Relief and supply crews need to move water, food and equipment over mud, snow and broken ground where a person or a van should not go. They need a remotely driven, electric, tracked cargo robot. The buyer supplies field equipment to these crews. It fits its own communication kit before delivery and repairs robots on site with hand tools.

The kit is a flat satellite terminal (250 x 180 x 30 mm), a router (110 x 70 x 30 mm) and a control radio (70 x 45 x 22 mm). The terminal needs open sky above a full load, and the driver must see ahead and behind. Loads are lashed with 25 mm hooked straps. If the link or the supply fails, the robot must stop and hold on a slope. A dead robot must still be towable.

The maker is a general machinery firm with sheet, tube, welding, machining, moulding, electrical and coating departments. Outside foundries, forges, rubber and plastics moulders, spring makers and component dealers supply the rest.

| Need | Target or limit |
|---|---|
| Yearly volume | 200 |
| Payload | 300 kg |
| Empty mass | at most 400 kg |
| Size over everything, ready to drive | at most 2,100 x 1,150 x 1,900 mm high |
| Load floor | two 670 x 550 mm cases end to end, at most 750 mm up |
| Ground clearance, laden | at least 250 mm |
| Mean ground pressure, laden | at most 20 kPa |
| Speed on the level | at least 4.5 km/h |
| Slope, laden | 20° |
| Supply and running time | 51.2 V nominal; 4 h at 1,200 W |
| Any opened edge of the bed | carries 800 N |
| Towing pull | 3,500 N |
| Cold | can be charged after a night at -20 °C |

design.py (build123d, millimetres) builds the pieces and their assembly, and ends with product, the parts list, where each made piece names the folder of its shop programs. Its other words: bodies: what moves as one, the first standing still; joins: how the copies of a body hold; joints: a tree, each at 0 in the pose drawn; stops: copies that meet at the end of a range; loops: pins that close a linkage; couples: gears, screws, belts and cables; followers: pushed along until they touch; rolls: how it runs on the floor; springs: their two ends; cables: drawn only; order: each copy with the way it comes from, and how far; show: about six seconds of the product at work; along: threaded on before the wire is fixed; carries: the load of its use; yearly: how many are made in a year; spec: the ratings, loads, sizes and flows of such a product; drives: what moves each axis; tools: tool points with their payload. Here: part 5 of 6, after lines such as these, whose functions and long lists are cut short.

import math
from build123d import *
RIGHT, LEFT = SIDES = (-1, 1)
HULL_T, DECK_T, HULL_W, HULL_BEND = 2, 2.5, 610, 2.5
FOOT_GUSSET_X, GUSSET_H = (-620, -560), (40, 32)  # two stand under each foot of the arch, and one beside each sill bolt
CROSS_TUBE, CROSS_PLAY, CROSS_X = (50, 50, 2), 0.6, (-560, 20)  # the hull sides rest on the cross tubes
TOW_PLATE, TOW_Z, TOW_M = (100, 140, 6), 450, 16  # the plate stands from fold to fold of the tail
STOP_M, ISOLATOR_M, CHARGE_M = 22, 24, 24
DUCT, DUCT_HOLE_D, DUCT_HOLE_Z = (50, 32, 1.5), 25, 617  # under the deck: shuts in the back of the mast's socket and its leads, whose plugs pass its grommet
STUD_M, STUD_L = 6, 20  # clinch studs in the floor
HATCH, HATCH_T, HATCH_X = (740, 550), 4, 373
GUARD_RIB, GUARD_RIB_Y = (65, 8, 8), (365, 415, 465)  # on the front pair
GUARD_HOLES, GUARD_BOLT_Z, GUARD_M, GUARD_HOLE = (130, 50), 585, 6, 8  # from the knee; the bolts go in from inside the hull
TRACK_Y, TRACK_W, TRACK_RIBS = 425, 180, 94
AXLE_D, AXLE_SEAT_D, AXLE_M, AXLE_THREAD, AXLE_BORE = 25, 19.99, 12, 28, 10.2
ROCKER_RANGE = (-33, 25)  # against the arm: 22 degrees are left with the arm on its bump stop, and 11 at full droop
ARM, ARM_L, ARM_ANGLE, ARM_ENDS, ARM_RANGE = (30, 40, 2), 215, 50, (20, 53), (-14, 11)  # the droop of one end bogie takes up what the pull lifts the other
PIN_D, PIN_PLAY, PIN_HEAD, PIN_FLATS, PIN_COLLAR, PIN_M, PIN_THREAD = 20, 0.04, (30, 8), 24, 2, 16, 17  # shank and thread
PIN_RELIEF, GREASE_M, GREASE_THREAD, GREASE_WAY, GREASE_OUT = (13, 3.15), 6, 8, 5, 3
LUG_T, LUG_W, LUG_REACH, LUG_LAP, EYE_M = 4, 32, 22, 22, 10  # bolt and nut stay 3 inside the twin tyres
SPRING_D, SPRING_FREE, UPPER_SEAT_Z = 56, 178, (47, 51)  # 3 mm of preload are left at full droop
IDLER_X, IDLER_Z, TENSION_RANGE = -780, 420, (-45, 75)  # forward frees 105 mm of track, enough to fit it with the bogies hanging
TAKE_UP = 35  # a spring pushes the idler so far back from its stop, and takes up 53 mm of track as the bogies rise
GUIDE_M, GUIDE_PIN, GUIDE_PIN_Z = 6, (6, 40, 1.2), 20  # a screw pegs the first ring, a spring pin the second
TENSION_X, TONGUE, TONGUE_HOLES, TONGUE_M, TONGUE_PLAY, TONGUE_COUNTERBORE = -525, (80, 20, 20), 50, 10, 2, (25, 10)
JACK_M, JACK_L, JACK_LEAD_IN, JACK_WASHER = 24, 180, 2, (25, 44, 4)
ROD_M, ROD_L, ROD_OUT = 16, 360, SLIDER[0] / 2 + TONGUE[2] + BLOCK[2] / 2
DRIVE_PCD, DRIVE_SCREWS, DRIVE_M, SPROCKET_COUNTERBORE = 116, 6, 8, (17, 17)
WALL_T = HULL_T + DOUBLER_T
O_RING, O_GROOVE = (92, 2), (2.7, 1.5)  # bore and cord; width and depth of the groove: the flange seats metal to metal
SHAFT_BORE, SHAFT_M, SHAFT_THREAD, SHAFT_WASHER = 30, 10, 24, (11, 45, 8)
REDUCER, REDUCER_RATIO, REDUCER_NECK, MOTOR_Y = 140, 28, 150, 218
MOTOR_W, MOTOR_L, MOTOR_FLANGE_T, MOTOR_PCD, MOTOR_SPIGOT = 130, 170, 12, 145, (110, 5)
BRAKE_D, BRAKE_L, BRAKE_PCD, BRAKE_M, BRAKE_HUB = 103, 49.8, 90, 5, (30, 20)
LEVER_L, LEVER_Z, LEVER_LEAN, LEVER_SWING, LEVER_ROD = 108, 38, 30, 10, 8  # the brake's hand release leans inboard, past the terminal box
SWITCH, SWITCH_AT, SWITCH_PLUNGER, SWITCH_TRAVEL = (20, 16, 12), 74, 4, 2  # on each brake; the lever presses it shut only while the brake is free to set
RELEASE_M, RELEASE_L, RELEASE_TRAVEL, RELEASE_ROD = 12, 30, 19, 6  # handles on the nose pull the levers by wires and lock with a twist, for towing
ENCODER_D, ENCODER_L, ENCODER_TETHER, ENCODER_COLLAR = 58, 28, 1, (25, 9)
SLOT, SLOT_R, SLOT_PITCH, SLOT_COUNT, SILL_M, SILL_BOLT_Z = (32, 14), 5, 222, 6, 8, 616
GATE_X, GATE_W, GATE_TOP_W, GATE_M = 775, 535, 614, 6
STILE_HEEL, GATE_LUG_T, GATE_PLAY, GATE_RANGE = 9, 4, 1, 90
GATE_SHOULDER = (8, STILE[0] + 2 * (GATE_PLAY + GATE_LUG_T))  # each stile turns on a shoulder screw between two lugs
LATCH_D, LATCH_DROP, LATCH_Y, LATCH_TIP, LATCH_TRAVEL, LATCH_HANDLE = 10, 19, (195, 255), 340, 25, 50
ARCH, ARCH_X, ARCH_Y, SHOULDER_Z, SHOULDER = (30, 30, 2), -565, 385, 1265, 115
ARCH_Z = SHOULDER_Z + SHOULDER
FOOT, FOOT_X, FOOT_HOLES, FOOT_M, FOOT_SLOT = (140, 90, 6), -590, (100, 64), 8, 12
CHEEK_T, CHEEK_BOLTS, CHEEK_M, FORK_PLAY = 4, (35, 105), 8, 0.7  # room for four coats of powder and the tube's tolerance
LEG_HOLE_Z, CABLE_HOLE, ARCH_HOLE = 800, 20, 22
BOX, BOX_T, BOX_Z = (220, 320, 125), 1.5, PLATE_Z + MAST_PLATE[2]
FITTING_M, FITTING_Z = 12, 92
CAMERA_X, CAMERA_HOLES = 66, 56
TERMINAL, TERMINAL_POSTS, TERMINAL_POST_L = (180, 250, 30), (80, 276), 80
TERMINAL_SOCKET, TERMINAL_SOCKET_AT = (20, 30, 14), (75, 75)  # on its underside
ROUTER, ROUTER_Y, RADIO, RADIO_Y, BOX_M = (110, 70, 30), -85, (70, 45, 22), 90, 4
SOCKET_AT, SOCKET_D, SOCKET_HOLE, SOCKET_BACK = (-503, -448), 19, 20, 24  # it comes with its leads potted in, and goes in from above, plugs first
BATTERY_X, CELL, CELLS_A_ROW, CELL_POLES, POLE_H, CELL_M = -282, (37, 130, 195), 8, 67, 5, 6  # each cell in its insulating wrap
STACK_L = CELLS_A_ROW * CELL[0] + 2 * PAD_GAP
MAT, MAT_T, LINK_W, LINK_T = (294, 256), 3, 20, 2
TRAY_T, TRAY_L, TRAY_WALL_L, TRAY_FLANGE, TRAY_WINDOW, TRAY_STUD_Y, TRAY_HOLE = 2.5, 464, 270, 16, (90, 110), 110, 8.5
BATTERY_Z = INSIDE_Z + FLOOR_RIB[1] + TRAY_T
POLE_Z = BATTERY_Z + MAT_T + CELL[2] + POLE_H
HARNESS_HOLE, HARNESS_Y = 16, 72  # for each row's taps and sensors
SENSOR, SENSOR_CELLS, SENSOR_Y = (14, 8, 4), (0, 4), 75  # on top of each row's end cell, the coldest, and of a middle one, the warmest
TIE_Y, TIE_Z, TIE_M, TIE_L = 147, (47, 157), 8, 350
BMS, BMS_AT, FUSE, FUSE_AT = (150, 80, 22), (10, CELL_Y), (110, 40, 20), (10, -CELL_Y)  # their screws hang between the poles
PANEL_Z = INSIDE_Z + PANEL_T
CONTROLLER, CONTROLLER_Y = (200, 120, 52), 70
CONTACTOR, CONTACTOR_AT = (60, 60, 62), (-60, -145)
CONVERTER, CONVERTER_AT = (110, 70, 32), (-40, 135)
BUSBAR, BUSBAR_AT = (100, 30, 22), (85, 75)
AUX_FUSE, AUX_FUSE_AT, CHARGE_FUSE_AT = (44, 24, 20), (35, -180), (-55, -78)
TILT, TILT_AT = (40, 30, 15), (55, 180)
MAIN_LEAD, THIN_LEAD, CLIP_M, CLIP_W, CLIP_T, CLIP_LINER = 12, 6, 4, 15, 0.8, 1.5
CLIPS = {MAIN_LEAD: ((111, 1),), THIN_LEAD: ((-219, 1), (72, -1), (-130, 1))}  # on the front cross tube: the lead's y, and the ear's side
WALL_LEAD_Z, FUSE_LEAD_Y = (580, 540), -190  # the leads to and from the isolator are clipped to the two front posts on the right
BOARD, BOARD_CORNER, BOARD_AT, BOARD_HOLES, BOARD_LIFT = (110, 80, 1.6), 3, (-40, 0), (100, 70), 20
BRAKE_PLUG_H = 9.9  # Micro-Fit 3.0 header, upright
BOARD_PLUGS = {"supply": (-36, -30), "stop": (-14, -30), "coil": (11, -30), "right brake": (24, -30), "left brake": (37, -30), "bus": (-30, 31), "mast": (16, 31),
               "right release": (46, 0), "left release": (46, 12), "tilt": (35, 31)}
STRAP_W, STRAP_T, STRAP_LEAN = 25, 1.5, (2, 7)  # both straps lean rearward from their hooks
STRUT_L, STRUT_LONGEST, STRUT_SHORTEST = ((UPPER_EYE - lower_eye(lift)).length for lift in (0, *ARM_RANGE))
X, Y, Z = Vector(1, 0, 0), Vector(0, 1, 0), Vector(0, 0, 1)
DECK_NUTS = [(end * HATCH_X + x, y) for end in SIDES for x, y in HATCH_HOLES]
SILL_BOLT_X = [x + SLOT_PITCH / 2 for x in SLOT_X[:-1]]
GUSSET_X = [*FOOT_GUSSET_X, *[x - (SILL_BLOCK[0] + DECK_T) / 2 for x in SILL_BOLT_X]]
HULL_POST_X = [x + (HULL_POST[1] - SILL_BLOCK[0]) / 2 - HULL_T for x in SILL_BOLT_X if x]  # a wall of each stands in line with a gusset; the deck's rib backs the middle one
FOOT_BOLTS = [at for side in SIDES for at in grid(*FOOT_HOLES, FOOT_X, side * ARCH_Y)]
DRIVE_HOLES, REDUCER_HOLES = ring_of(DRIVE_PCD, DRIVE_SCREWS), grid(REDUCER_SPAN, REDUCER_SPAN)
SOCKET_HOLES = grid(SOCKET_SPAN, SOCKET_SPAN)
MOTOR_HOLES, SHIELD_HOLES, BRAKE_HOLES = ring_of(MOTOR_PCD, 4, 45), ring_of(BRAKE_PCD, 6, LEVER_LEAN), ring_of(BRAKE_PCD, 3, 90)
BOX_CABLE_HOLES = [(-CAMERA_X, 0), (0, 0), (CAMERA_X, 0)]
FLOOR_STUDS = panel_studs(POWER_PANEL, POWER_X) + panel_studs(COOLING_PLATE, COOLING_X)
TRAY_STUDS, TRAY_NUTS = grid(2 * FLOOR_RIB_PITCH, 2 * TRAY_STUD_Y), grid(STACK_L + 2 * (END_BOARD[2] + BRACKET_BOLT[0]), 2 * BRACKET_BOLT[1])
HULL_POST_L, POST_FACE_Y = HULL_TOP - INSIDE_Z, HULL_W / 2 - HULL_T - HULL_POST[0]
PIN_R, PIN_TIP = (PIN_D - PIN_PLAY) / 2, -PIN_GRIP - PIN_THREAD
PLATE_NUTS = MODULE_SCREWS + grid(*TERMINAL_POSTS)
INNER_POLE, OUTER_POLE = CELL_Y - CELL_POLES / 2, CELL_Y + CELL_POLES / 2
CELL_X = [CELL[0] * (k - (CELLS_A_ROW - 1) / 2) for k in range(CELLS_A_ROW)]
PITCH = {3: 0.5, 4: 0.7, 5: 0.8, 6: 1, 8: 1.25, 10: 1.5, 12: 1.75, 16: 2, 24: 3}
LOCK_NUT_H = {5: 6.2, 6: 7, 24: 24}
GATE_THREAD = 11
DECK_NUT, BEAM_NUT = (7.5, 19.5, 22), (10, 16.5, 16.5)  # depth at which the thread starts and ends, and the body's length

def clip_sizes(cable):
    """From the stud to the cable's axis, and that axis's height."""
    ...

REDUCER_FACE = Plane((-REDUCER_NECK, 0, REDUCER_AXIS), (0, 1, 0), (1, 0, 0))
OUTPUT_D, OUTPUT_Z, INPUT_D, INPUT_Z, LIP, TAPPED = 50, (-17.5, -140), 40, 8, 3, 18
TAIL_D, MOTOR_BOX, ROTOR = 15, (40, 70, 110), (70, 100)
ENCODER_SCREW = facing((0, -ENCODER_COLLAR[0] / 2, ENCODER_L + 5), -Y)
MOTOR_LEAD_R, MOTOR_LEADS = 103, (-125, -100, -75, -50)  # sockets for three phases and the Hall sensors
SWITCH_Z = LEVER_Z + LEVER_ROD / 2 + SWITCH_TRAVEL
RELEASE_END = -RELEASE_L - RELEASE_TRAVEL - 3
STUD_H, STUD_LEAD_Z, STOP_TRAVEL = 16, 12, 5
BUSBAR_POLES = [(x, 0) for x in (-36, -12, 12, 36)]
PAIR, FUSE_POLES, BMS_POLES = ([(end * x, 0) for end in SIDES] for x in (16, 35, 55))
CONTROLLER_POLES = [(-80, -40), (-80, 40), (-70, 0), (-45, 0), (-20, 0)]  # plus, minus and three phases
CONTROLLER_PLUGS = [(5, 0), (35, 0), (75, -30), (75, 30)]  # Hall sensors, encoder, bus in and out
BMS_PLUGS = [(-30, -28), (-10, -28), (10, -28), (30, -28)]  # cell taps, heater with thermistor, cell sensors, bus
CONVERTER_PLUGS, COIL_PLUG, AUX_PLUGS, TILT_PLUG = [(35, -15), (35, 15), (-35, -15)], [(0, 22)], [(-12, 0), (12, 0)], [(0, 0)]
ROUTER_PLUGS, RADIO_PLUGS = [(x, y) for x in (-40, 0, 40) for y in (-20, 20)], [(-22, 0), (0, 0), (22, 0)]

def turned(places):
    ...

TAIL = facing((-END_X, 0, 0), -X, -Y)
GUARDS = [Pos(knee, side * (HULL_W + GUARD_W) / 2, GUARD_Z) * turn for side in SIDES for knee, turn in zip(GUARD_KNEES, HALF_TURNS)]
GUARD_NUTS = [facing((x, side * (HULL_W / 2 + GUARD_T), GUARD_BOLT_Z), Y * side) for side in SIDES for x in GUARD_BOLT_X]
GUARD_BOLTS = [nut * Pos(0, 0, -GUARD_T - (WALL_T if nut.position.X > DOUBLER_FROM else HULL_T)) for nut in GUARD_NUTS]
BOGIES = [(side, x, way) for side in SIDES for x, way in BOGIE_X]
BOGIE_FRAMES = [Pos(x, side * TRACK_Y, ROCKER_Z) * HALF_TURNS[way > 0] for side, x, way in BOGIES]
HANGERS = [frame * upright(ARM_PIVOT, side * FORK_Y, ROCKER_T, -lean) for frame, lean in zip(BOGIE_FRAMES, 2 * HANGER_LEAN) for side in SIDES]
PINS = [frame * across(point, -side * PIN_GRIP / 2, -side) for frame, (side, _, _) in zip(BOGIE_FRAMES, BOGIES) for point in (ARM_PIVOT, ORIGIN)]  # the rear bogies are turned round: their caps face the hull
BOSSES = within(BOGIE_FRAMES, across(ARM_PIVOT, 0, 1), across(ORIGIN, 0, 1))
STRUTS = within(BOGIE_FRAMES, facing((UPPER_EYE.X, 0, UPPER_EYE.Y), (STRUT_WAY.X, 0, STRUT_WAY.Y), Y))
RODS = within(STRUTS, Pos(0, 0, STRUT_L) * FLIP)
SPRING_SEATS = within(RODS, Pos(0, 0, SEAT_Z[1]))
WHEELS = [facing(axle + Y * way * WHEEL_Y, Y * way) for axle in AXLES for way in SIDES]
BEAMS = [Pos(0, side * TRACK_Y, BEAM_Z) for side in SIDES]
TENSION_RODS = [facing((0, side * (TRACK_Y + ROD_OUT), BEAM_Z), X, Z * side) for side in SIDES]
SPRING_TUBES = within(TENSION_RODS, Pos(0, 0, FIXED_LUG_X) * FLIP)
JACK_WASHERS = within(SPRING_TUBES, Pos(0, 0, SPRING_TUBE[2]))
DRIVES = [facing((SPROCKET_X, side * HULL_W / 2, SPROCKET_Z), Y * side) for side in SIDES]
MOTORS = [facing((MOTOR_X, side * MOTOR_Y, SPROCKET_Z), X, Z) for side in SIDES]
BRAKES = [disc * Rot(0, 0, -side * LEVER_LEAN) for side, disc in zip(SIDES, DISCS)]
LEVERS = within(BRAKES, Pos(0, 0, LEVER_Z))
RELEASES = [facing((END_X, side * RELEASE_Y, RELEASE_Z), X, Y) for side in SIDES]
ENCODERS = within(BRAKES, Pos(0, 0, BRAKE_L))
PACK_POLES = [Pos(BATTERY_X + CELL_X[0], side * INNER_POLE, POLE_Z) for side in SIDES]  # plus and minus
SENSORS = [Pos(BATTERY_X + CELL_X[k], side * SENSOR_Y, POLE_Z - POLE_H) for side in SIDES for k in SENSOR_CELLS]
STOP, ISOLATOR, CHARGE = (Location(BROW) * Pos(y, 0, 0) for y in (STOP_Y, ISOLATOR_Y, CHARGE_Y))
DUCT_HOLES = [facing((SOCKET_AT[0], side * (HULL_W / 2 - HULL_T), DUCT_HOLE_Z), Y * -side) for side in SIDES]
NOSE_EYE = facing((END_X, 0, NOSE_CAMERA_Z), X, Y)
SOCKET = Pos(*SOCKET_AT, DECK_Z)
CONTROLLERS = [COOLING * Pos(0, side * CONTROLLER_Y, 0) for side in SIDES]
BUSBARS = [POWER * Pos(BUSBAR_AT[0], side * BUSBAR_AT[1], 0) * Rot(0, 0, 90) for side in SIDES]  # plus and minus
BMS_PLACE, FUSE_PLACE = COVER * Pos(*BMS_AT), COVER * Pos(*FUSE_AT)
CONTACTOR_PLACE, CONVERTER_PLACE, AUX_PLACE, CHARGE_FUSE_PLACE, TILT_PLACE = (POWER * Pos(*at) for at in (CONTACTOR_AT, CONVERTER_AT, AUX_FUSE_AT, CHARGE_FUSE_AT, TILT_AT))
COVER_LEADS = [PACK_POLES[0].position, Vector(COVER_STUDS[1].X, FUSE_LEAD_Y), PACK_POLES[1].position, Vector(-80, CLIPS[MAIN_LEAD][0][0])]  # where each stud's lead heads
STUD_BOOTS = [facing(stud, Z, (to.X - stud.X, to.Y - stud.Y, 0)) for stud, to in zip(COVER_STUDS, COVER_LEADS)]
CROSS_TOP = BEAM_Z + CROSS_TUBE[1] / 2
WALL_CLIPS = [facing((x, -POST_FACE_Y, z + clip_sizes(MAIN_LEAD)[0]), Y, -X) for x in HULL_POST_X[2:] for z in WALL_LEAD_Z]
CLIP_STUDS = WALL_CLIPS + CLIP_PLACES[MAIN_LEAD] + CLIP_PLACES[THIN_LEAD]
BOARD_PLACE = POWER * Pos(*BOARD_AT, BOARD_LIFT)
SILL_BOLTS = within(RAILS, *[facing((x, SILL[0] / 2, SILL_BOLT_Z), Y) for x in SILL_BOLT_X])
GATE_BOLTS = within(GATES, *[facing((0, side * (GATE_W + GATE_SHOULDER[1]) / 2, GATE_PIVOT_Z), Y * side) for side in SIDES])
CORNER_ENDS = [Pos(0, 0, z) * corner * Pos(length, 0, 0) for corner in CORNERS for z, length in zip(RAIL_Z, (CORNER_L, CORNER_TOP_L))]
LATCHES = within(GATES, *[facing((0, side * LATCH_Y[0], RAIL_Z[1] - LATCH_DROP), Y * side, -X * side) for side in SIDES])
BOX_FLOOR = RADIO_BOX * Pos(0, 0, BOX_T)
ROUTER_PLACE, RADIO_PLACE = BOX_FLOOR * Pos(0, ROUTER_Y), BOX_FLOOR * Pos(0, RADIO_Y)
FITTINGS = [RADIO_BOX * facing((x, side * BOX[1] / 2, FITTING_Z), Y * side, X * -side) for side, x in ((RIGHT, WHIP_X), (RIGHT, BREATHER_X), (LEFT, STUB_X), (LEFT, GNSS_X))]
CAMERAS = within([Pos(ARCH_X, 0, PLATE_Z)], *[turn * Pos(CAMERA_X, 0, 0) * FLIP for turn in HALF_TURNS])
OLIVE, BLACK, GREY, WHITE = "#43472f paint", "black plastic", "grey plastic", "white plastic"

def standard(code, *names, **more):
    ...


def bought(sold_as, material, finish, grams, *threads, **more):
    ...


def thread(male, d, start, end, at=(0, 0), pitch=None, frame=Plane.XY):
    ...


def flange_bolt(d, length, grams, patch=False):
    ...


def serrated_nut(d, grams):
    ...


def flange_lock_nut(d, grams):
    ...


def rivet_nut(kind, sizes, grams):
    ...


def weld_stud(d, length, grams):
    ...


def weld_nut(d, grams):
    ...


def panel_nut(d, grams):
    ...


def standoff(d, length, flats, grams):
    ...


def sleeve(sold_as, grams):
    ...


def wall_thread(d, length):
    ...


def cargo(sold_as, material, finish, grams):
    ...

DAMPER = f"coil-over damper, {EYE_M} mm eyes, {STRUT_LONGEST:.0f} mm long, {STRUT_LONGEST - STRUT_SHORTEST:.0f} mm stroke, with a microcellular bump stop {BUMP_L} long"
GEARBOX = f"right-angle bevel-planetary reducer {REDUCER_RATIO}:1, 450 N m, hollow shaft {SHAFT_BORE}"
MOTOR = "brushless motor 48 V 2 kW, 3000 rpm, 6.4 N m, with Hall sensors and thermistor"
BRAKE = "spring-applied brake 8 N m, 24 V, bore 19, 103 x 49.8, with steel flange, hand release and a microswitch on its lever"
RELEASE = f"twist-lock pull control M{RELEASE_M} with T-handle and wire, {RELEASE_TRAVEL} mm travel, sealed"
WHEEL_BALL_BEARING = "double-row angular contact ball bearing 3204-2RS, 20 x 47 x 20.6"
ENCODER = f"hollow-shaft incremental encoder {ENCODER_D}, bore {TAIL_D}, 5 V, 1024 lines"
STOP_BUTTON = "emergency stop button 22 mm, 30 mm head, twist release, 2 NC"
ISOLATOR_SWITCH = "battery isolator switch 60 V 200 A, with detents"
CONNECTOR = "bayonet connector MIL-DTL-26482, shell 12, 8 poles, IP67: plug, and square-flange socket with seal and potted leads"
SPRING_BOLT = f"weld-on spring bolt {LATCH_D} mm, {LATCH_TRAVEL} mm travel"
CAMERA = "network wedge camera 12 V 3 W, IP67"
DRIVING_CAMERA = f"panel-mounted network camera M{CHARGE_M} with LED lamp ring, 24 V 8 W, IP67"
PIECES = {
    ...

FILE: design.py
    **standard("ISO4762 M3x6", "Board screw", "Socket screw"), **standard("ISO4762 M6x35", "Skid screw"), **standard("ISO4762 M5x60", "Brake screw"),
    **standard("ISO4762 M8x25", "Sprocket screw", "Motor screw", "Reducer screw"), **standard("ISO4762 M8x35", "Housing screw"),
    **standard("ISO7380 M4x10", "Box screw"), **standard("ISO7380 M5x10", "Unit screw"), **standard("ISO7380 M5x20", "Cover unit screw"), **standard("ISO7380 M6x8", "Pad screw"),
    **standard("ISO10642 M6x20", "Hatch screw", finish="zinc steel"),
    **standard("ISO7040 M5", "Cover unit nut"), **standard("ISO7040 M6", "Gate nut"), **standard(f"ORING {O_RING[0]}x{O_RING[1]}", "Flange gasket"),
    **standard("ISO4032 M16", "Tow nut"), **standard("ISO4035 M24", "Block nut"), **standard("ISO7089 M24", "Jack washer"),
    **standard("ISO4026 M4x5", "Encoder screw"), **standard("STUD M6x20", "Floor stud"),
    **standard(f"ROD M{ROD_M}x{ROD_L}", "Tension rod"), **standard(f"ROD M{TIE_M}x{TIE_L}", "Tie rod"),
    **standard("ISO4762 M3x16", "Cover screw"), **standard("CLINCH M4", "Clinch nut", "Plate nut"), **standard("CLINCH M6", "Tray nut"),
    "Wheel inner ring": bought(WHEEL_BALL_BEARING, "bearing steel 100Cr6", "steel", 52), "Wheel outer ring": bought(WHEEL_BALL_BEARING, "bearing steel 100Cr6", "steel", 108),
    "Stay bolt": flange_bolt(GUARD_M, 55, 16), "Foot bolt": flange_bolt(FOOT_M, 20, 17), "Sill bolt": flange_bolt(SILL_M, 35, 23), "Leg bolt": flange_bolt(CHEEK_M, 50, 29),
    "Tongue bolt": flange_bolt(TONGUE_M, 65, 55, patch=True), "Shaft bolt": flange_bolt(SHAFT_M, 25, 31, patch=True), "Axle bolt": flange_bolt(AXLE_M, 25, 45, patch=True),
    **dict.fromkeys(("Mudguard bolt", "Bracket bolt"), flange_bolt(6, 16, 7, patch=True)),
    "Pin nut": weld_nut(PIN_M, 38), "Eye nut": weld_nut(EYE_M, 13), "Foot nut": weld_nut(FOOT_M, 7), "Mudguard nut": weld_nut(GUARD_M, 3),
    "Cell nut": serrated_nut(CELL_M, 4), "Clip nut": serrated_nut(CLIP_M, 1.5),
    **dict.fromkeys(("Stud nut", "Stay nut"), flange_lock_nut(6, 4)),
    **dict.fromkeys(("Tie nut", "Leg nut"), flange_lock_nut(8, 8)),
    "Jam nut": flange_lock_nut(ROD_M, 50),
    "Jack nut": bought(f"all-metal lock nut M{JACK_M}, class 8, zinc plated, ISO 7042", "steel, class 8", "zinc steel", 115, thread(False, JACK_M, 0, LOCK_NUT_H[JACK_M])),
    "Pad pin": bought(f"slotted spring pin ISO 8752 {GUIDE_PIN[0]} x {GUIDE_PIN[1]}, heavy duty", "spring steel", "blackened steel", 5),
    "Gate bolt": bought("shoulder screw ISO 7379 8 x 25, M6", "steel, class 12.9", "blackened steel", 17, thread(True, GATE_M, -GATE_SHOULDER[1] - 1.5, -GATE_SHOULDER[1] - GATE_THREAD)),
    "Skid sleeve": sleeve("flanged compression limiter 6.4 x 9 x 13", 5), "Sprocket sleeve": sleeve("flanged compression limiter 8.4 x 11 x 14", 7),
    "Sill sleeve": sleeve("spacer sleeve 8.4 x 11 x 18", 6), "Leg sleeve": sleeve("spacer sleeve 8.4 x 11 x 30", 9), "Stay sleeve": sleeve("spacer sleeve 6.4 x 9 x 40", 10),
    "Fitting nut": panel_nut(FITTING_M, 6), "Release nut": panel_nut(RELEASE_M, 6), "Brow nut": panel_nut(CHARGE_M, 22),
    "Board standoff": standoff(3, BOARD_LIFT, 5.5, 4), "Terminal standoff": standoff(BOX_M, TERMINAL_POST_L, 7, 28),
    "Rivet nut": rivet_nut("closed end, sheet 0.5-3", DECK_NUT, 7), "Skid nut": rivet_nut("sheet 3-5.5", BEAM_NUT, 5),
    "Clip stud": weld_stud(CLIP_M, 12, 1), "Tray stud": weld_stud(STUD_M, 16, 3),
    **{name: bought(f"P-clip {cable} mm, band {CLIP_W} wide, rubber-lined steel", "zinc steel", "black rubber", grams) for name, cable, grams in (("Large clip", MAIN_LEAD, 9), ("Small clip", THIN_LEAD, 6))},
    **dict.fromkeys(("Rail plug", "Gate plug"), bought("ribbed plug for tube 15 x 15 x 1-2", "polyethylene", BLACK, 1)),
    "Sill plug": bought("ribbed plug for tube 40 x 20 x 1-2", "polyethylene", BLACK, 5),
    "Slider plug": bought("ribbed plug for tube 60 x 30 x 1-2.5", "polyethylene", BLACK, 10),
    "Tow eye": bought("eye bolt DIN580 M16, 700 kg, steel C15E, zinc-plated", "forged steel C15E", "zinc steel", 273, thread(True, TOW_M, -27, 0)),
    "Grease nipple": bought("grease nipple M6, DIN 71412 A, straight", "zinc steel", "zinc steel", 3, thread(True, GREASE_M, -5.5, 0)),
    "Bush": bought("flanged solid bronze bush ISO 4379, 20 x 26 x 15, flange 32 x 3, bore H8 once pressed in, with grease grooves", "phosphor bronze", "bronze", 36),
    "Wheel circlip": bought("bore circlip DIN 472 47 x 1.75, groove 49.5 x 1.85", "spring steel", "blackened steel", 7, flexible=True),
    "Drive circlip": bought("bore circlip DIN 472 72 x 2.5, groove 75 x 2.65", "spring steel", "blackened steel", 20, flexible=True),
    "Drive inner ring": bought("ball bearing 6207-2RS C3, 35 x 72 x 17", "bearing steel 100Cr6", "steel", 100),
    "Drive outer ring": bought("ball bearing 6207-2RS C3, 35 x 72 x 17", "bearing steel 100Cr6", "steel", 190),
    "Shaft seal": bought("rotary shaft seal 35 x 52 x 7, type AS, nbr", "rubber", "black rubber", 18),
    "Drive key": bought("parallel key DIN6885 A 8 x 7 x 70, steel C45", "steel C45", "steel", 30),
    "Grommet": bought("rubber grommet for a 20 mm hole, 20 x 15, 2 mm panel", "rubber", "black rubber", 2, flexible=True),
    "Duct grommet": bought("rubber grommet for a 25 mm hole, 25 x 19, 2 mm panel", "rubber", "black rubber", 2, flexible=True),
    "Blanking plug": bought("closed rubber grommet for a 25 mm hole, 2 mm panel", "rubber", "black rubber", 3, flexible=True),
    "Pole boot": bought("straight insulating terminal boot for a 35 mm2 lead", "rubber", "black rubber", 10),
    "Stud boot": bought("angled insulating terminal boot for an M8 stud and a 35 mm2 lead", "rubber", "black rubber", 8),
    "Drain plug": bought("rubber duckbill drain valve for a 20 mm hole, 2 mm panel", "rubber", "black rubber", 3, flexible=True),
    "Cable bush": bought("ribbed open bush for a 20 mm hole, bore 16", "PA6", BLACK, 1),

    "Track": bought(f"corded rubber track {TRACK_W} x 43.5 x {TRACK_RIBS}", "rubber", "black rubber", 16500),
    "Damper body": bought(DAMPER, "steel", "black paint", 480), "Damper rod": bought(DAMPER, "steel", "chrome", 175),
    "Spring collar": bought(DAMPER, "steel", "black paint", 92), "Bump stop": bought(DAMPER, "microcellular polyurethane rubber", "black rubber", 17),
    "Upper eye sleeve": bought(DAMPER, "steel", "zinc steel", 46), "Lower eye sleeve": bought(DAMPER, "steel", "zinc steel", 23),
    "Latch body": bought(SPRING_BOLT, "mild steel S235", OLIVE, 115), "Latch bolt": bought(SPRING_BOLT, "mild steel S235", OLIVE, 95),
    "Draw latch": bought("rubber draw latch", "rubber EPDM", "black rubber", 22),
    "Reducer case": bought(GEARBOX, "aluminium", "grey paint", 5200, *[thread(False, DRIVE_M, -WALL_T, -WALL_T - TAPPED, at) for at in DRIVE_HOLES + REDUCER_HOLES],
                           *[thread(False, DRIVE_M, 0, TAPPED, at, frame=REDUCER_FACE) for at in MOTOR_HOLES]),
    "Reducer output": bought(GEARBOX, "steel", "steel", 1200), "Reducer input": bought(GEARBOX, "steel", "steel", 600),
    "Motor stator": bought(MOTOR, "aluminium", "black paint", 5200, *[thread(False, BRAKE_M, -MOTOR_L, 14 - MOTOR_L, at) for at in SHIELD_HOLES]),
    "Motor rotor": bought(MOTOR, "steel", "steel", 2300),
    "Brake body": bought(BRAKE, "mild steel S235", "zinc steel", 920), "Brake plate": bought(BRAKE, "mild steel S235", "grey steel", 335), "Brake flange": bought(BRAKE, "mild steel S235", "grey steel", 400),
    "Brake disc": bought(BRAKE, "steel hub, aluminium disc with linings", BLACK, 140), "Brake lever": bought(BRAKE, "mild steel S235", "zinc steel", 90),
    "Brake switch": bought(BRAKE, "PA6", BLACK, 10), "Switch plunger": bought(BRAKE, "PA6", "red plastic", 0.1),
    "Release body": bought(RELEASE, "brass", "nickel", 30, wall_thread(RELEASE_M, RELEASE_L)), "Release handle": bought(RELEASE, "stainless steel 304", BLACK, 35),
    "Encoder case": bought(ENCODER, "aluminium", "aluminium", 160),
    "Encoder hub": bought(ENCODER, "stainless steel 304", "steel", 40, thread(False, 4, 0, (TAIL_D - ENCODER_COLLAR[0]) / 2, frame=Plane(ENCODER_SCREW))),

    "Cell": bought("prismatic LiFePO4 cell 3.2 V 105 Ah", "aluminium", "blue plastic", 1980, *[thread(True, CELL_M, CELL[2] + POLE_H, CELL[2] + POLE_H + 12, (0, side * CELL_POLES / 2)) for side in SIDES]),
    "Heater mat": bought("silicone heater mat 48 V 100 W with thermistor, thermostat and thermal fuse", "silicone", "orange rubber", 300),
    "Battery manager": bought("battery management and protection unit, 16 cells LiFePO4, 150 A, CAN, with five thermistor inputs", "aluminium", "red paint", 450),
    "Cell sensor": bought("NTC thermistor 10 kOhm in a flat housing, with lead", "PA6", BLACK, 2),
    "Tilt sensor": bought("two-axis inclinometer 45 degrees, 5 V, analogue", "aluminium", "aluminium", 50),
    "Main fuse": bought("fuse 150 A 80 V in a covered holder", "PA6", BLACK, 150),
    "Auxiliary fuse": bought("ceramic fuse 6.3 x 32, 10 A 125 V DC, 10 kA, in a covered holder", "PA6", BLACK, 25),
    "Charge fuse": bought("fuse 30 A 80 V in a covered holder", "PA6", BLACK, 30),
    "Contactor": bought("contactor 200 A 80 V with precharge resistor, coil 24 V 4 W", "PA6", BLACK, 430),
    "Converter": bought("DC-DC converter 48 V to 24 V 200 W", "aluminium", "aluminium", 400),
    "Busbar": bought("covered busbar 250 A, four M8 studs", "PA6", BLACK, 180),
    "Motor controller": bought("brushless motor controller 48 V, 50 A, 100 A peak, CAN", "aluminium", "aluminium", 1500),
    "Stop body": bought(STOP_BUTTON, "PA6", BLACK, 14, thread(True, STOP_M, -13, -0.5, pitch=1.5)), "Stop head": bought(STOP_BUTTON, "PA6", "red plastic", 9),
    "Stop nut": bought(STOP_BUTTON, "PA6", GREY, 4, thread(False, STOP_M, -HULL_T - 6, -HULL_T, pitch=1.5)), "Stop contacts": bought(STOP_BUTTON, "PA6", GREY, 28),
    "Isolator body": bought(ISOLATOR_SWITCH, "PA6", BLACK, 160, thread(True, ISOLATOR_M, -HULL_T, 14, pitch=1.5)), "Isolator key": bought(ISOLATOR_SWITCH, "PA6", BLACK, 15),
    "Charging socket": bought("capped panel socket, 2 poles, 60 V 30 A, IP67", "PA6", BLACK, 60, wall_thread(CHARGE_M, 24)),
    "Mast socket": bought(CONNECTOR, "aluminium", "nickel", 22), "Mast plug": bought(CONNECTOR, "aluminium", "nickel", 30),
    "Satellite terminal": bought("flat satellite terminal 12 to 48 V 30 W", "PC", WHITE, 1100),
    "Router": bought("router with video encoder, CAN gateway and satellite positioning, 24 V 10 W", "aluminium", "aluminium", 300),
    "Radio": bought("dual-band control radio 12 V 3 W", "aluminium", "black paint", 90),
    "Camera": bought(CAMERA, "aluminium", "#2e3024 paint", 320, *[thread(False, BOX_M, 0, 8, (0, side * CAMERA_HOLES / 2)) for side in SIDES]),
    "Camera lens": bought(CAMERA, "glass", "black glass", 4),
    "Nose camera": bought(DRIVING_CAMERA, "aluminium", "black paint", 150, wall_thread(CHARGE_M, 16)), "Nose lens": bought(DRIVING_CAMERA, "glass", "black glass", 18),
    "Whip aerial": bought("side-mounted whip aerial", "ASA", WHITE, 60, wall_thread(FITTING_M, 9)),
    "Stub aerial": bought("side-mounted stub aerial", "ASA", BLACK, 45, wall_thread(FITTING_M, 9)),
    "Positioning aerial": bought("side-mounted satellite positioning aerial", "ASA", BLACK, 55, wall_thread(FITTING_M, 9)),
    "Breather": bought("pressure vent M12, IP67", "PA6", BLACK, 8, wall_thread(FITTING_M, 9)),

    "Water pack": cargo("six bottles of water, 1.5 l", "PET", "#4f9cc4 plastic", 9300),

    "White pack": cargo("eight bottles of water, 0.4 l", "PET", WHITE, 3400),
    "Blue pack": cargo("ten bottles of mineral water, 0.5 l", "PET", "#2f7fb5 plastic", 5250),
    "Small pack": cargo("six bottles of water, 0.2 l", "PET", WHITE, 1300),
    "Carton pack": cargo("twenty-four bottles of water, 0.2 l", "PET", "#dfe6e8 plastic", 5200),
    "Lying pack": cargo("two bottles of mineral water, 0.75 l", "PET", "#2f7fb5 plastic", 1560),
    "Carton": cargo("corrugated tray", "card", "#c39a78 paint", 90),
    "Rear crate": cargo("packed transit case 610 x 550 x 305", "PP", BLACK, 30000),
    "Front crate": cargo("packed transit case 670 x 550 x 380", "PP", BLACK, 55000),
    "Hard case": cargo("packed hard case 510 x 310 x 235", "PP", BLACK, 16000),
    "Flat case": cargo("packed tool case 330 x 225 x 85", "PP", BLACK, 2500),
    **dict.fromkeys(("Rear strap", "Front strap"), bought(f"polyester webbing ratchet strap {STRAP_W} mm with hooks", "fabric", "#f07c1e fabric", 150, flexible=True)),
}


# Bodies, joints and joins

def of(name, count, run=0):
    """A run of copies: of("Bush", 2, 1) are the third and the fourth."""
    return [f"{name}-{count * run + k + 1}" for k in range(count)]


def nth(index, *names):
    return [f"{name}-{index + 1}" for name in names]


def nos(name, *numbers):
    return [f"{name}-{number}" for number in numbers]


def join(kind, firsts, seconds):
    """Each of the first copies with its share of the second."""
    count = max(len(firsts), len(seconds))
    JOINS.extend([firsts[k * len(firsts) // count], seconds[k * len(seconds) // count], kind] for k in range(count))


def joint(kind, name, on, copies, at, axis, **more):
    BODIES[name] = copies
    JOINTS.append({"name": name, "type": kind, "on": on, "moves": name, "at": at, "axis": axis, **more})


def stop(name, at, *between):
    STOPS.append({"joint": name, "at": at, "between": between})


def point(place, *local):
    return (place * Pos(*local)).position


def pointing(place):
    return Plane(place).z_dir


BODIES, JOINTS, JOINS, STOPS, LOOPS, COUPLES, FOLLOWERS, SPRINGS = {"hull": []}, [], [], [], [], [], [], []
SIDE_NAMES, END_NAMES = ("right", "left"), ("rear", "front")
BOGIE_NAMES = [f"{side} {place}" for side in SIDE_NAMES for place in ("rear", "middle", "front")]
BEAM_NAMES, LEG_NAMES = ["Right beam-1", "Left beam-1"], ["Right leg-1", "Left leg-1"]
ROAD_AXLES = 2 * len(BOGIES)
ROCKER_LIFT = ARM_RANGE[1]  # a rocker tilts fully when one wheel climbs, which lifts its arm
SPRING_NAMES = [copy for k in range(2) for copy in (f"Strut spring-{2 * k + 1}", f"Middle spring-{k + 1}", f"Strut spring-{2 * k + 2}")]


def axle_ends(axle):
    return [copy for name in ("Wheel inner ring", "Axle bolt") for copy in of(name, 2, axle)]


def pin_set(pin):
    return nth(pin, "Pivot pin", "Pin nut", "Grease nipple", "Pivot cap")


for k, (name, frame, (side, _, way)) in enumerate(zip(BOGIE_NAMES, BOGIE_FRAMES, BOGIES)):
    arm, rocker, damper, rod = (f"{name} {part}" for part in ("arm", "rocker", "damper", "rod"))
    tube, body, piston, bump, bar = nth(k, "Arm tube", "Damper body", "Damper rod", "Bump stop", "Rocker stop")
    stroke = (STRUT_L - STRUT_LONGEST, STRUT_L - STRUT_SHORTEST)
    joint("hinge", arm, "hull", [tube, *of("Arm boss", 2, k), *of("Bush", 4, k), *of("Strut lug", 2, 2 * k + 1), *nth(k, "Arm cap", "Lower eye bolt", "Lower eye sleeve"), *nth(len(BOGIES) + k, "Eye nut")],
          BOSSES[2 * k].position, Y * -way, range=ARM_RANGE, holds_by="load")
    joint("hinge", rocker, arm, [bar, *of("Rocker plate", 2, k), *of("Wheel axle", 2, k), *pin_set(2 * k + 1), *axle_ends(2 * k), *axle_ends(2 * k + 1)],
          frame.position, Y * -way, range=ROCKER_RANGE, after={arm: ROCKER_LIFT}, holds_by="load")
    joint("hinge", damper, "hull", [body], STRUTS[k].position, Y)
    joint("slide", rod, damper, [piston, bump, SPRING_NAMES[k], *nth(k, "Spring collar")], RODS[k].position, pointing(RODS[k]), range=stroke)
    LOOPS.append({"between": [rod, arm], "at": RODS[k].position, "axis": Y})
    SPRINGS.append({"copy": SPRING_NAMES[k], "from": [rod, SPRING_SEATS[k].position], "to": [damper, point(STRUTS[k], 0, 0, UPPER_SEAT_Z[1])]})
    for end, meets in zip(ARM_RANGE, (piston, bump)):
        stop(arm, end, meets, body)
    for end in ROCKER_RANGE:
        stop(rocker, end, bar, tube)
    join("weld", [BEAM_NAMES[side > 0]], of("Arm hanger", 2, k) + of("Strut lug", 2, 2 * k))
    join("weld", [tube], of("Arm boss", 2, k) + of("Strut lug", 2, 2 * k + 1) + nth(k, "Arm cap"))
    join("weld", nth(2 * k + (side > 0), "Arm hanger", "Rocker plate"), of("Pin nut", 2, k))
    inboard = side * way < 0  # which lug of each fork carries its nut
    join("weld", nth(4 * k + inboard, "Strut lug") + nth(4 * k + 2 + inboard, "Strut lug"), nth(k, "Eye nut") + nth(len(BOGIES) + k, "Eye nut"))
    for plate_name in of("Rocker plate", 2, k):
        join("weld", [plate_name], [bar, *of("Wheel axle", 2, k)])

for k, name in enumerate(SIDE_NAMES):
    sprocket, rotor, tensioner, jack, jam, release, lever = (f"{name} {part}" for part in ("sprocket", "rotor", "tensioner", "jack nut", "jam nut", "release", "brake lever"))
    tighter, slacker = 360 * (-TENSION_RANGE[0] - TAKE_UP) / PITCH[ROD_M], 360 * TENSION_RANGE[1] / PITCH[JACK_M]
    joint("hinge", sprocket, "hull", [*nth(k, "Drive shaft", "Sprocket hub", "Inner sprocket", "Outer sprocket", "Shaft washer", "Shaft bolt", "Reducer output"), *of("Drive inner ring", 2, k),
                                      *of("Drive key", 2, k), *of("Hub flange", 2, k),
                                      *[copy for piece in ("Sprocket sleeve", "Sprocket screw") for run in (k, k + 2) for copy in of(piece, DRIVE_SCREWS, run)]], DRIVES[k].position, Y)
    joint("hinge", rotor, "hull", nth(k, "Motor rotor", "Reducer input", "Brake disc", "Encoder hub", "Encoder screw"), MOTORS[k].position, X)
    COUPLES.append({"follows": rotor, "drive": sprocket, "ratio": REDUCER_RATIO * SIDES[k], "between": nth(k, "Reducer input", "Reducer output"), "unit": True})
    joint("slide", release, "hull", nth(k, "Release handle"), RELEASES[k].position, X, range=(0, RELEASE_TRAVEL), holds_by=nth(k, "Release body", "Release handle"))
    joint("hinge", lever, "hull", nth(k, "Brake lever"), LEVERS[k].position, Plane(LEVERS[k]).x_dir, range=(0, LEVER_SWING))
    COUPLES.append({"follows": lever, "drive": release, "ratio": LEVER_SWING / RELEASE_TRAVEL, "cable": True})
    joint("slide", f"{name} brake switch", "hull", nth(k, "Switch plunger"), point(BRAKES[k], 0, -SWITCH_AT, SWITCH_Z), X, range=(0, SWITCH_TRAVEL))
    FOLLOWERS.append({"joint": f"{name} brake switch", "between": nth(k, "Switch plunger", "Brake lever"), "toward": 1})
    joint("slide", tensioner, "hull", [*nth(k, "Slider", "Nut bar", "Slider tongue", "Tension block", "Jack screw", "Block nut", "Tension rod", "Slider plug", "Pad pin"), *of("Tongue bolt", 2, k),
                                       *nth(2 * k + 1, "Slider pad"), *nth(ROAD_AXLES + k, "Wheel axle"), *axle_ends(ROAD_AXLES + k)], BEAMS[k].position, X,
          range=TENSION_RANGE, after={jam: tighter, jack: slacker}, holds_by="load")
    joint("screw", jam, tensioner, nth(k, "Jam nut"), TENSION_RODS[k].position, X, pitch=PITCH[ROD_M], range=(0, tighter))
    joint("screw", jack, tensioner, nth(k, "Jack nut", "Jack washer"), TENSION_RODS[k].position, -X, pitch=PITCH[JACK_M], range=(0, slacker))
    SPRINGS.append({"copy": f"Idler spring-{k + 1}", "from": ["hull", SPRING_TUBES[k].position], "to": [jack, JACK_WASHERS[k].position]})
    for end in TENSION_RANGE:
        stop(tensioner, end, *nth(k, "Slider tongue"), BEAM_NAMES[k])
    join("weld", nth(k, "Slider"), [*nth(ROAD_AXLES + k, "Wheel axle"), *nth(k, "Nut bar")])
    join("press", nth(k, "Slider"), nth(k, "Slider plug", "Pad pin"))
    join("weld", nth(k, "Hull side"), ["Hull floor-1", "Hull nose-1", "Hull tail-1", "Deck-1", "Deck rib-1", *of("Cross tube", 2), *of("Floor rib", 3), *of("Outrigger", 2, k), *of("Deck gusset", len(GUSSET_X), k)])
    join("weld", nth(k, "Drive doubler"), [*nth(k, "Hull side"), "Hull floor-1", "Hull nose-1", "Deck-1"])
    for sheet in (*nth(k, "Hull side"), "Hull floor-1", "Deck-1"):
        join("weld", [sheet], of("Hull post", len(HULL_POST_X), k))
    join("weld", of("Deck gusset", len(GUSSET_X), k)[len(FOOT_GUSSET_X):], of("Sill block", len(SILL_BOLT_X), k)[::SIDES[k]])
    join("weld", nth(2 * k + 1, "Mudguard"), of("Mudguard rib", len(GUARD_RIB_Y), k))
    join("crimp", [BEAM_NAMES[k]], of("Skid nut", 2, k))
    join("weld", [BEAM_NAMES[k]], [*of("Cross tube", 2), *of("Outrigger", 2, k), *nth(k, "Fixed lug", "Beam collar", "Beam cap")])
    join("weld", nth(k, "Fixed lug"), nth(k, "Spring tube"))

for k, wheel in enumerate(WHEELS):
    axle, side = k // 2, wheel.position.Y > 0
    carrier = f"{BOGIE_NAMES[axle // 2]} rocker" if axle < ROAD_AXLES else f"{SIDE_NAMES[side]} tensioner"
    joint("hinge", f"wheel {k + 1}", carrier, nth(k, "Wheel centre", "Tyre", "Wheel outer ring", "Wheel circlip"), wheel.position, Y)
    COUPLES.append({"follows": f"wheel {k + 1}", "drive": f"{SIDE_NAMES[side]} sprocket", "between": [*nth(k, "Tyre"), *nth(side, "Outer sprocket" if k % 2 == side else "Inner sprocket")], "belt": f"Track-{side + 1}"})

for k, name in enumerate(END_NAMES):
    gate, bolts = f"{name} gate", [f"{name} gate bolt {number}" for number in (1, 2)]
    top, low, post = nth(k, "Gate top rail", "Gate low rail", "Gate post")
    joint("hinge", gate, "hull", [top, low, post, *[copy for piece in ("Gate mid rail", "Gate stile", "Gate plug", "Latch body") for copy in of(piece, 2, k)]], GATE_BOLTS[2 * k].position, Y * SIDES[k],
          range=(0, GATE_RANGE), after=dict.fromkeys(bolts, LATCH_TRAVEL), holds_by="hand")
    stop(gate, 0, low, f"Gate lug-{4 * k + 1}")
    stop(gate, GATE_RANGE, *nth(2 * k, "Gate stile", "Gate stop"))
    for bolt, index in zip(bolts, (2 * k, 2 * k + 1)):
        joint("slide", bolt, gate, nth(index, "Latch bolt"), LATCHES[index].position, -pointing(LATCHES[index]), range=(0, LATCH_TRAVEL))
        join("weld", nth(index, "Gate stile"), [top, low, *nth(index, "Gate mid rail")])
    join("weld", [post], [top, low, *of("Gate mid rail", 2, k)])
    join("weld", [top], of("Latch body", 2, k))
    join("press", [top], of("Gate plug", 2, k))

joint("slide", "stop button", "hull", ["Stop head-1"], STOP.position, -pointing(STOP), range=(0, STOP_TRAVEL))
joint("hinge", "isolator", "hull", ["Isolator key-1"], ISOLATOR.position, pointing(ISOLATOR), holds_by=["Isolator body-1", "Isolator key-1"])

for k in range(2):  # side rails, MIG welded
    lower, upper = of("Lower post", 7, k), of("Upper post", 7, k)
    sill, (middle, top) = f"Sill-{k + 1}", of("Side rail", 2, k)
    for straight, corners, posts in ((sill, "Corner sill", [lower]), (middle, "Corner rail", [lower, upper]), (top, "Corner top rail", [upper])):
        join("weld", [straight], of(corners, 2, k))
        for row in posts:
            join("weld", [straight], row[:5])
            join("weld", of(corners, 2, k), row[5:])

join("weld", of("Corner top rail", 4), of("Latch keeper", 4))
join("press", [copy for k in range(4) for copy in nth(k, "Corner rail", "Corner top rail")], of("Rail plug", len(CORNER_ENDS)))
join("press", of("Corner sill", 4), of("Sill plug", 4))
join("weld", ["Hull floor-1"], ["Hull nose-1", "Hull tail-1", *of("Floor rib", 3), *of("Motor saddle", 2)])
join("weld", ["Hull nose-1"], of("Reducer saddle", 2))
join("weld", nos("Floor rib", 1, 3), of("Tray stud", len(TRAY_STUDS)))
join("weld", ["Cable duct-1"], ["Deck-1", "Hull side-1"])
join("weld", ["Deck-1"], [*of("Foot nut", len(FOOT_BOLTS)), *of("Sill block", len(SILL_BOLTS))])
join("weld", of("Mudguard", 4), of("Mudguard nut", len(GUARD_NUTS)))
join("weld", of("Hatch", 2), of("Hatch cup", 4))
join("weld", nos("Hull post", 3, 4), of("Clip stud", len(WALL_CLIPS)))
join("weld", ["Cross tube-2"], of("Clip stud", len(CLIP_STUDS))[len(WALL_CLIPS):])
join("weld", ["Deck-1"], ["Hull nose-1", "Hull tail-1", "Deck rib-1", *of("Deck gusset", 2 * len(GUSSET_X)), *of("Gate pad", 4), *of("Gate lug", 8), *of("Gate stop", 4)])
join("weld", of("Gate pad", 4), of("Hull side", 2) + of("Drive doubler", 2))
join("weld", ["Hull tail-1"], ["Rear plate-1", "Tow plate-1"])
join("weld", of("Sprocket hub", 2), of("Hub flange", 4))
join("weld", of("Arch foot", 2), of("Arch cheek", 4))
join("weld", LEG_NAMES, of("Arch shoulder", 2))
join("weld", ["Arch top-1"], [*of("Arch shoulder", 2), "Mast plate-1"])
join("overmould", of("Tyre", len(WHEELS)), of("Wheel centre", len(WHEELS)))
join("press", of("Wheel centre", len(WHEELS)), of("Wheel outer ring", len(WHEELS)))
join("press", of("Pivot pin", len(PINS)), of("Pivot cap", len(PINS)))
join("press", of("Arm boss", len(BOSSES)), of("Bush", 2 * len(BOSSES)))
join("press", of("Drive shaft", 2), of("Drive inner ring", 4))
join("press", of("Bearing housing", 2), of("Shaft seal", 2))
join("snap", of("Wheel circlip", len(WHEELS)), of("Wheel centre", len(WHEELS)))
join("snap", of("Drive circlip", 2), of("Bearing housing", 2))
join("press", ["Hull floor-1"], of("Floor stud", len(FLOOR_STUDS)))
join("press", ["Radio box-1"], of("Clinch nut", 4))
join("press", ["Battery tray-1"], of("Tray nut", len(TRAY_NUTS)))
join("press", ["Mast plate-1"], of("Plate nut", len(PLATE_NUTS)) + of("Cable bush", len(BOX_CABLE_HOLES)))
join("crimp", ["Deck-1"], of("Rivet nut", len(DECK_NUTS)))
join("glue", ["Hull tail-1"], of("Vent filter", 2) + of("Vent baffle", 2))
join("press", ["Hull tail-1", "Hull nose-1"], of("Drain plug", 2))
join("glue", ["Radome-1"], ["Box lid-1", "Lid gasket-1"])
join("glue", ["Battery tray-1"], ["Heater mat-1", *of("Cell strip", 2)])
join("glue", of("End board", 2), of("Cell pad", 2))
join("glue", [f"Cell-{row * CELLS_A_ROW + k + 1}" for row in range(2) for k in SENSOR_CELLS], of("Cell sensor", len(SENSORS)))
join("press", nos("Cell", 1, CELLS_A_ROW + 1), of("Pole boot", 2))
join("press", ["Main fuse-1", "Battery manager-1"], of("Stud boot", len(STUD_BOOTS)))
join("rests", of("Water pack", 4), ["Deck-1"])
join("rests", ["Rear crate-1", "Front crate-1", "Front crate-1"], nos("Hatch", 1, 1, 2))
join("rests", [*of("Hard case", 2), "Flat case-1", "Carton-1"], ["Rear crate-1", "Front crate-1"] * 2)
join("rests", ["Blue pack-1", "Small pack-1", "Carton pack-1", "Lying pack-1"], ["Flat case-1", "Front crate-1", "Carton-1", "Carton pack-1"])
join("rests", ["White pack-1"], of("Water pack", 2))
for k in range(2):
    join("tie", ["Rear strap-1", "Front strap-1"], nth(k, "Sill"))


# Cables

def lead(d, finish, *corners):
    """A cable along straight runs, bent between them on a radius of over three diameters."""
    corners = [Vector(corner) for corner in corners]
    ways = [(b - a).normalized() for a, b in zip(corners, corners[1:])]
    through = [["hull", corners[0], ways[0]]]
    for corner, before, after in zip(corners[1:], ways, ways[1:]):
        reach = 3.4 * d * math.tan(math.radians(before.get_angle(after) / 2))
        through += [["hull", corner - before * reach, before], ["hull", corner + after * reach, after]]
    return {"d": d, "finish": finish, "through": through + [["hull", corners[-1], ways[-1]]]}


def above(at, z):
    return Vector(at.X, at.Y, z)


def bridge(d, finish, start, end, z, *between):
    """Up from one terminal, across at a height, and down onto the other."""
    return lead(d, finish, start, above(start, z), *[(x, y, z) for x, y in between], above(end, z), end)


def clipped(cable, number, way, run=65):
    """The straight run of a lead through its clip, forward or rearward."""
    return [(CROSS_X[1] + end * way * run, CLIPS[cable][number][0], CROSS_TOP + clip_sizes(cable)[1]) for end in SIDES]


def terminals(place, size, places, lift=10):
    return [point(place, x, y, size[2] + lift) for x, y in places]


def into_duct(y, beside):
    """Past the battery, and through the hull's side to the back of the mast's socket."""
    x = SOCKET_AT[0] + beside
    return (-90, y, 545), (x + 60, y, 545), (x, y, DUCT_HOLE_Z), (x, SOCKET_AT[1] + SOCKET_D / 2 - 1, DUCT_HOLE_Z)


def release_wires():
    for name, lever, handle in zip(SIDE_NAMES, LEVERS, RELEASES):
        yield {"d": 2, "finish": "steel", "through": [[f"{name} brake lever", point(lever, 0, -LEVER_L, 0), X], [f"{name} release", point(handle, 0, 0, RELEASE_END), X]]}


def power_cables():
    red, black, main, branch = "red rubber", "black rubber", MAIN_LEAD, 10
    plus, minus = (point(pole, 0, 0, 10) for pole in PACK_POLES)
    fuse, manager = terminals(FUSE_PLACE, FUSE, FUSE_POLES, STUD_LEAD_Z), terminals(BMS_PLACE, BMS, BMS_POLES, STUD_LEAD_Z)
    switch = [point(ISOLATOR, x, y, -52) for x, y in PAIR]
    contactor = terminals(CONTACTOR_PLACE, CONTACTOR, PAIR, 12)
    bars = [sorted(terminals(bar, BUSBAR, BUSBAR_POLES, 12), key=lambda at: -abs(at.Y)) for bar in BUSBARS]
    yield lead(main, red, plus, above(plus, fuse[0].Z), fuse[0])
    wall, (upper, lower) = clip_sizes(main)[1] - POST_FACE_Y, WALL_LEAD_Z
    yield lead(main, red, fuse[1], above(COVER_LEADS[1], fuse[1].Z), (-110, wall, upper), (570, wall, upper), switch[1] - X * 70, switch[1])
    yield lead(main, red, switch[0], switch[0] - X * 70, (600, wall, lower), (95, wall, lower), (95, wall, 415), contactor[0])
    yield lead(main, red, contactor[1], contactor[1] + X * 45, bars[0][0] - X * 35, bars[0][0])
    yield lead(main, black, minus, above(minus, manager[0].Z), manager[0])
    yield lead(main, black, manager[1], above(COVER_LEADS[3], manager[1].Z), clipped(main, 0, 1)[0], above(bars[1][0], clipped(main, 0, 1)[0][2]), bars[1][0] + Z * 4)
    for k, (controller, motor) in enumerate(zip(CONTROLLERS, MOTORS)):
        poles, plugs = terminals(controller, CONTROLLER, CONTROLLER_POLES, STUD_H), terminals(controller, CONTROLLER, CONTROLLER_PLUGS)
        sockets = [point(motor, MOTOR_LEAD_R, 0, z) for z in MOTOR_LEADS]
        yield bridge(branch, red, bars[0][1 + k] + Z * 4, poles[0], 430)
        yield bridge(branch, black, bars[1][2 - k] + Z * 4, poles[1], 445)
        for pole, socket in zip(poles[2:], sockets):
            yield bridge(branch, "orange rubber", pole, socket, 570)
        yield bridge(6, black, plugs[0], sockets[3], 570)
        yield bridge(5, "grey rubber", plugs[1], point(ENCODERS[k], 0, 0, ENCODER_L / 2) + Z * ENCODER_D / 2, 590)
    charge, charge_fuse, low = [point(CHARGE, side * 5, 0, -24) for side in SIDES], terminals(CHARGE_FUSE_PLACE, AUX_FUSE, AUX_PLUGS), PANEL_Z + 3.5
    yield bridge(6, red, contactor[0] + Z * 4, charge_fuse[0], 422)
    for end, terminal, colour in zip(charge, (charge_fuse[1], bars[1][3] + Z * 4), (red, black)):  # along the cooling plate, between the controllers
        yield lead(6, colour, end, end - pointing(CHARGE) * 30, (740, end.Y, low), (350, end.Y, low), (350, end.Y, 382), above(terminal, 382), terminal)
    auxiliary, converter = terminals(AUX_PLACE, AUX_FUSE, AUX_PLUGS), terminals(CONVERTER_PLACE, CONVERTER, CONVERTER_PLUGS)
    yield lead(4, red, contactor[0], contactor[0] - Y * 40, above(auxiliary[0], contactor[0].Z), auxiliary[0])
    yield bridge(4, red, auxiliary[1], converter[0], 385)
    yield bridge(4, black, bars[1][3], converter[1], 400)
    yield bridge(6, black, converter[2], BOARD_ENDS["supply"], 405, (85, 60))


def signal_cables():
    grey, black = "grey rubber", "black rubber"
    right, left = (terminals(controller, CONTROLLER, CONTROLLER_PLUGS[2:]) for controller in CONTROLLERS)
    taps, heater, sensors, bus = terminals(BMS_PLACE, BMS, BMS_PLUGS)
    button = point(STOP, 0, 0, -47)
    yield lead(THIN_LEAD, black, button, button - pointing(STOP) * 30, (620, -110, 455), (BOARD_ENDS["stop"].X, -110, 455), above(BOARD_ENDS["stop"], 455), BOARD_ENDS["stop"])
    yield bridge(4, black, BOARD_ENDS["coil"], terminals(CONTACTOR_PLACE, CONTACTOR, COIL_PLUG)[0], 420)
    for name, brake in zip(SIDE_NAMES, BRAKES):
        for plug, end, high in ((BOARD_ENDS[f"{name} brake"], point(brake, 0, -ENCODER_D / 2 - 7, BRAKE_L), 520), (BOARD_ENDS[f"{name} release"], point(brake, 0, -SWITCH_AT, SWITCH_Z + SWITCH[2]), 535)):
            yield lead(5, black, plug, above(plug, high), above(end - X * 30, high), end - X * 30, end)
    yield bridge(4, grey, BOARD_ENDS["tilt"], terminals(TILT_PLACE, TILT, TILT_PLUG)[0], 372)
    yield bridge(5, grey, BOARD_ENDS["bus"], right[0], 500)
    yield bridge(5, grey, right[1], left[0], 410)
    front, rear = clipped(THIN_LEAD, 1, -1)
    over, gap = bus.Z + 22, BATTERY_X + (TRAY_WALL_L + STACK_L) / 4  # over the battery's units, and between the tray's wall and the end board
    yield lead(THIN_LEAD, grey, left[1], above(left[1], 490), (160, front[1], 490), front, rear, (*rear[:2], over), (gap, rear[1], over), above(bus, over), bus)
    for side in SIDES:
        hole, pole = (Vector(BATTERY_X + CELL_X[1], side * y, POLE_Z + 10) for y in (HARNESS_Y - 4.5, INNER_POLE))
        yield lead(5, grey, taps, above(taps, over), above(hole, over), hole, pole)
    for sensor in SENSORS:
        way = X * math.copysign(1, hole.X - sensor.position.X)
        end = sensor.position + way * SENSOR[0] / 2 + Z * SENSOR[2] / 2
        rise = Vector(hole.X, end.Y, end.Z) - way * 3
        yield lead(3, black, sensors, above(sensors, over - 5), above(rise, over - 5), rise, end)
    yield lead(5, black, heater, above(heater, over), (gap, 185, over), (gap, 185, BATTERY_Z + 30), (gap, MAT[1] / 2, BATTERY_Z + MAT_T + 1))
    plug, eye = point(SOCKET, 0, 0, 50), point(NOSE_EYE, 0, 0, -16)
    front, rear = clipped(THIN_LEAD, 0, -1, 35)
    yield lead(THIN_LEAD, black, BOARD_ENDS["mast"], above(BOARD_ENDS["mast"], 480), (120, front[1], 480), front, rear, *into_duct(-202, -3.5))
    front, rear = clipped(THIN_LEAD, 2, -1, 35)
    yield lead(5, grey, eye, eye - X * 30, (750, front[1], 470), (200, front[1], 470), front, rear, *into_duct(-190, 3.5))
    router, radio = terminals(ROUTER_PLACE, ROUTER, ROUTER_PLUGS), terminals(RADIO_PLACE, RADIO, RADIO_PLUGS)
    floor, inlet = BOX_Z + BOX_T, Vector(ARCH_X - 7, -ARCH_Y, LEG_HOLE_Z)
    yield lead(THIN_LEAD, "white rubber", plug, above(plug, LEG_HOLE_Z), (plug.X, -ARCH_Y, LEG_HOLE_Z), inlet, (ARCH_X, -ARCH_Y, SHOULDER_Z), (ARCH_X, SHOULDER - ARCH_Y, ARCH_Z), (ARCH_X, 0, ARCH_Z),
               (ARCH_X, 0, floor + 68), above(router[3], floor + 68), router[3])
    port = point(BOX_FLOOR, TERMINAL_SOCKET_AT[0], TERMINAL_SOCKET_AT[1] - TERMINAL_SOCKET[1] / 2, TERMINAL_POST_L - TERMINAL_SOCKET[2] / 2)
    yield lead(5, grey, router[2], above(router[2], port.Z), (port.X, router[2].Y, port.Z), port)  # long enough to plug in with the terminal laid on the box's edge
    yield bridge(5, grey, router[5], radio[2], floor + 72)
    for camera, socket in zip(CAMERAS, (router[1], router[4])):
        yield bridge(5, black, socket, camera.position, floor + 60)
    whip, _, stub, positioning = FITTINGS
    for fitting, socket, height in ((positioning, router[0], 52), (whip, radio[1], 64), (stub, radio[0], 55)):
        inside = point(fitting, 0, 0, -23)
        yield lead(3, black, point(fitting, 0, 0, -9), inside, above(inside, floor + height), above(socket, floor + height), socket)


BOARD_ENDS = {name: point(BOARD_PLACE, x, y, BOARD[2] + BRAKE_PLUG_H * name.endswith("brake")) for name, (x, y) in BOARD_PLUGS.items()}
CABLES = [*power_cables(), *signal_cables(), *release_wires()]


# Order of assembly

def put(copies, way=None, travel=60, **more):
    return {"put": copies, **({"from": way, "travel": travel} if way else {}), **more}


def group(name, *steps):
    return {"group": name, "steps": list(steps)}


def each(name, places, travel=60, first=0):
    """Copies that come in along their own z axes; those that share a way share a step."""
    ways = {}
    for k, place in enumerate(places):
        ways.setdefault(tuple(round(c, 4) + 0 for c in pointing(place)), []).append(f"{name}-{first + k + 1}")
    return [put(copies, way, travel) for way, copies in ways.items()]


def through_hatch(copy, place, travel=60):
    """What goes onto the hull's wall from inside comes in through the nearer hatch."""
    free = point(place, 0, 0, -travel)
    return put([copy], path=[free - place.position, Vector(math.copysign(HATCH_X, free.X) - free.X, -free.Y, 0), Z * 250])

def hull_steps():
    yield put(["Hull floor-1"])
    yield put(of("Floor stud", len(FLOOR_STUDS)), -Z)
    for k, side in enumerate(SIDES):
        yield put(nth(k, "Hull side"), Y * side)
    yield put(["Hull nose-1"], X, 200)
    yield put(["Hull tail-1"], -X, 200)
    yield put(of("Floor rib", 3) + of("Hull post", 2 * len(HULL_POST_X)), Z, 350)
    for k, side in enumerate(SIDES):
        yield put(nth(k, "Drive doubler"), path=[Y * side * -20, X * -60, Z * 350])
    yield put(of("Reducer saddle", 2) + of("Motor saddle", 2), Z, 350)
    yield put(of("Cross tube", 2), -Y, 2 * TRACK_Y)
    yield from each("Clip stud", CLIP_STUDS, 250)
    yield put(of("Tray stud", len(TRAY_STUDS)), Z, 350)
    yield put(["Deck rib-1", *of("Gate pad", 4)], Z)
    yield put(["Deck-1"], Z)
    yield put([*of("Deck gusset", 2 * len(GUSSET_X)), *of("Foot nut", len(FOOT_BOLTS))], -Z)
    yield put([*of("Sill block", len(SILL_BOLTS)), "Cable duct-1"], -Z)
    for k, side in enumerate(SIDES):
        yield put(of("Outrigger", 2, k), Y * side, 200)
        yield put([BEAM_NAMES[k]], Y * side, 200)
        yield put(nth(k, "Fixed lug"), Y * side)
        yield put(nth(k, "Spring tube"), Y * side)
    yield put(of("Beam collar", 2), -X)
    yield put(of("Beam cap", 2), X)
    yield put(of("Arm hanger", len(HANGERS)) + [lug for k in range(len(BOGIES)) for lug in of("Strut lug", 2, 2 * k)], -Z, 120)
    for k, (side, _, _) in enumerate(BOGIES):
        yield put(nth(2 * k, "Pin nut"), -pointing(PINS[2 * k]), 30)
        yield put(nth(k, "Eye nut"), Y * -side, 30)
    yield put(of("Gate lug", 8), Z)
    yield put(of("Gate stop", 4), Z)
    yield put(["Tow plate-1"], -X)
    yield put(["Rear plate-1"], -X)
    yield put(of("Drain plug", 2), -Z)
    yield put(of("Vent filter", 2), X)
    for k, side in enumerate(SIDES):
        yield put(nth(k, "Vent baffle"), path=[X * 140, Y * side * -100, Z * 350])
    yield put(["Tow eye-1"], -X)
    yield through_hatch("Tow nut-1", TAIL * Pos(0, TOW_Z))
    yield put(["Charging socket-1"], pointing(CHARGE))
    yield through_hatch("Brow nut-2", CHARGE)
    yield put(["Nose camera-1", "Nose lens-1"], X)
    yield through_hatch("Brow nut-3", NOSE_EYE)
    for copy, place in zip(("Duct grommet-1", "Blanking plug-1"), turned(DUCT_HOLES)):
        yield through_hatch(copy, place, 90)
    yield put(["Mast socket-1"], Z)  # its leads are drawn through duct and grommet first
    yield put(of("Socket screw", len(SOCKET_HOLES)), Z)
    for k in range(len(GUARDS)):
        out, ribs = Y * SIDES[k // 2], [put(of("Mudguard rib", len(GUARD_RIB_Y), k // 2), Z)] * (k % 2)
        yield group(f"mudguard {k + 1}", put(nth(k, "Mudguard")), put(of("Mudguard nut", 2, k), -Z), *ribs)
        yield put([f"@mudguard {k + 1}"], out, 250)
    for k, place in enumerate(GUARD_BOLTS):
        yield through_hatch(f"Mudguard bolt-{k + 1}", place, 90)
    yield put(of("Rivet nut", len(DECK_NUTS)), Z)


def wheel_steps(axle, way):
    k = 2 * axle + (way > 0)
    yield group(f"wheel {k + 1}", put(nth(k, "Wheel centre")), put(nth(k, "Tyre"), Y * way),
                put(nth(k, "Wheel inner ring", "Wheel outer ring"), Y * -way), put(nth(k, "Wheel circlip"), Y * -way))
    yield put([f"@wheel {k + 1}"], Y * way)
    yield put(nth(k, "Axle bolt"), Y * way)


def pin_steps(k):
    pin, _, nipple, cap = pin_set(k)
    way = pointing(PINS[k])
    return [put([pin], path=[way * (1 - PIN_TIP), Z * -70, way * 100]), *[put([copy], way, 25) for copy in (nipple, cap)]]
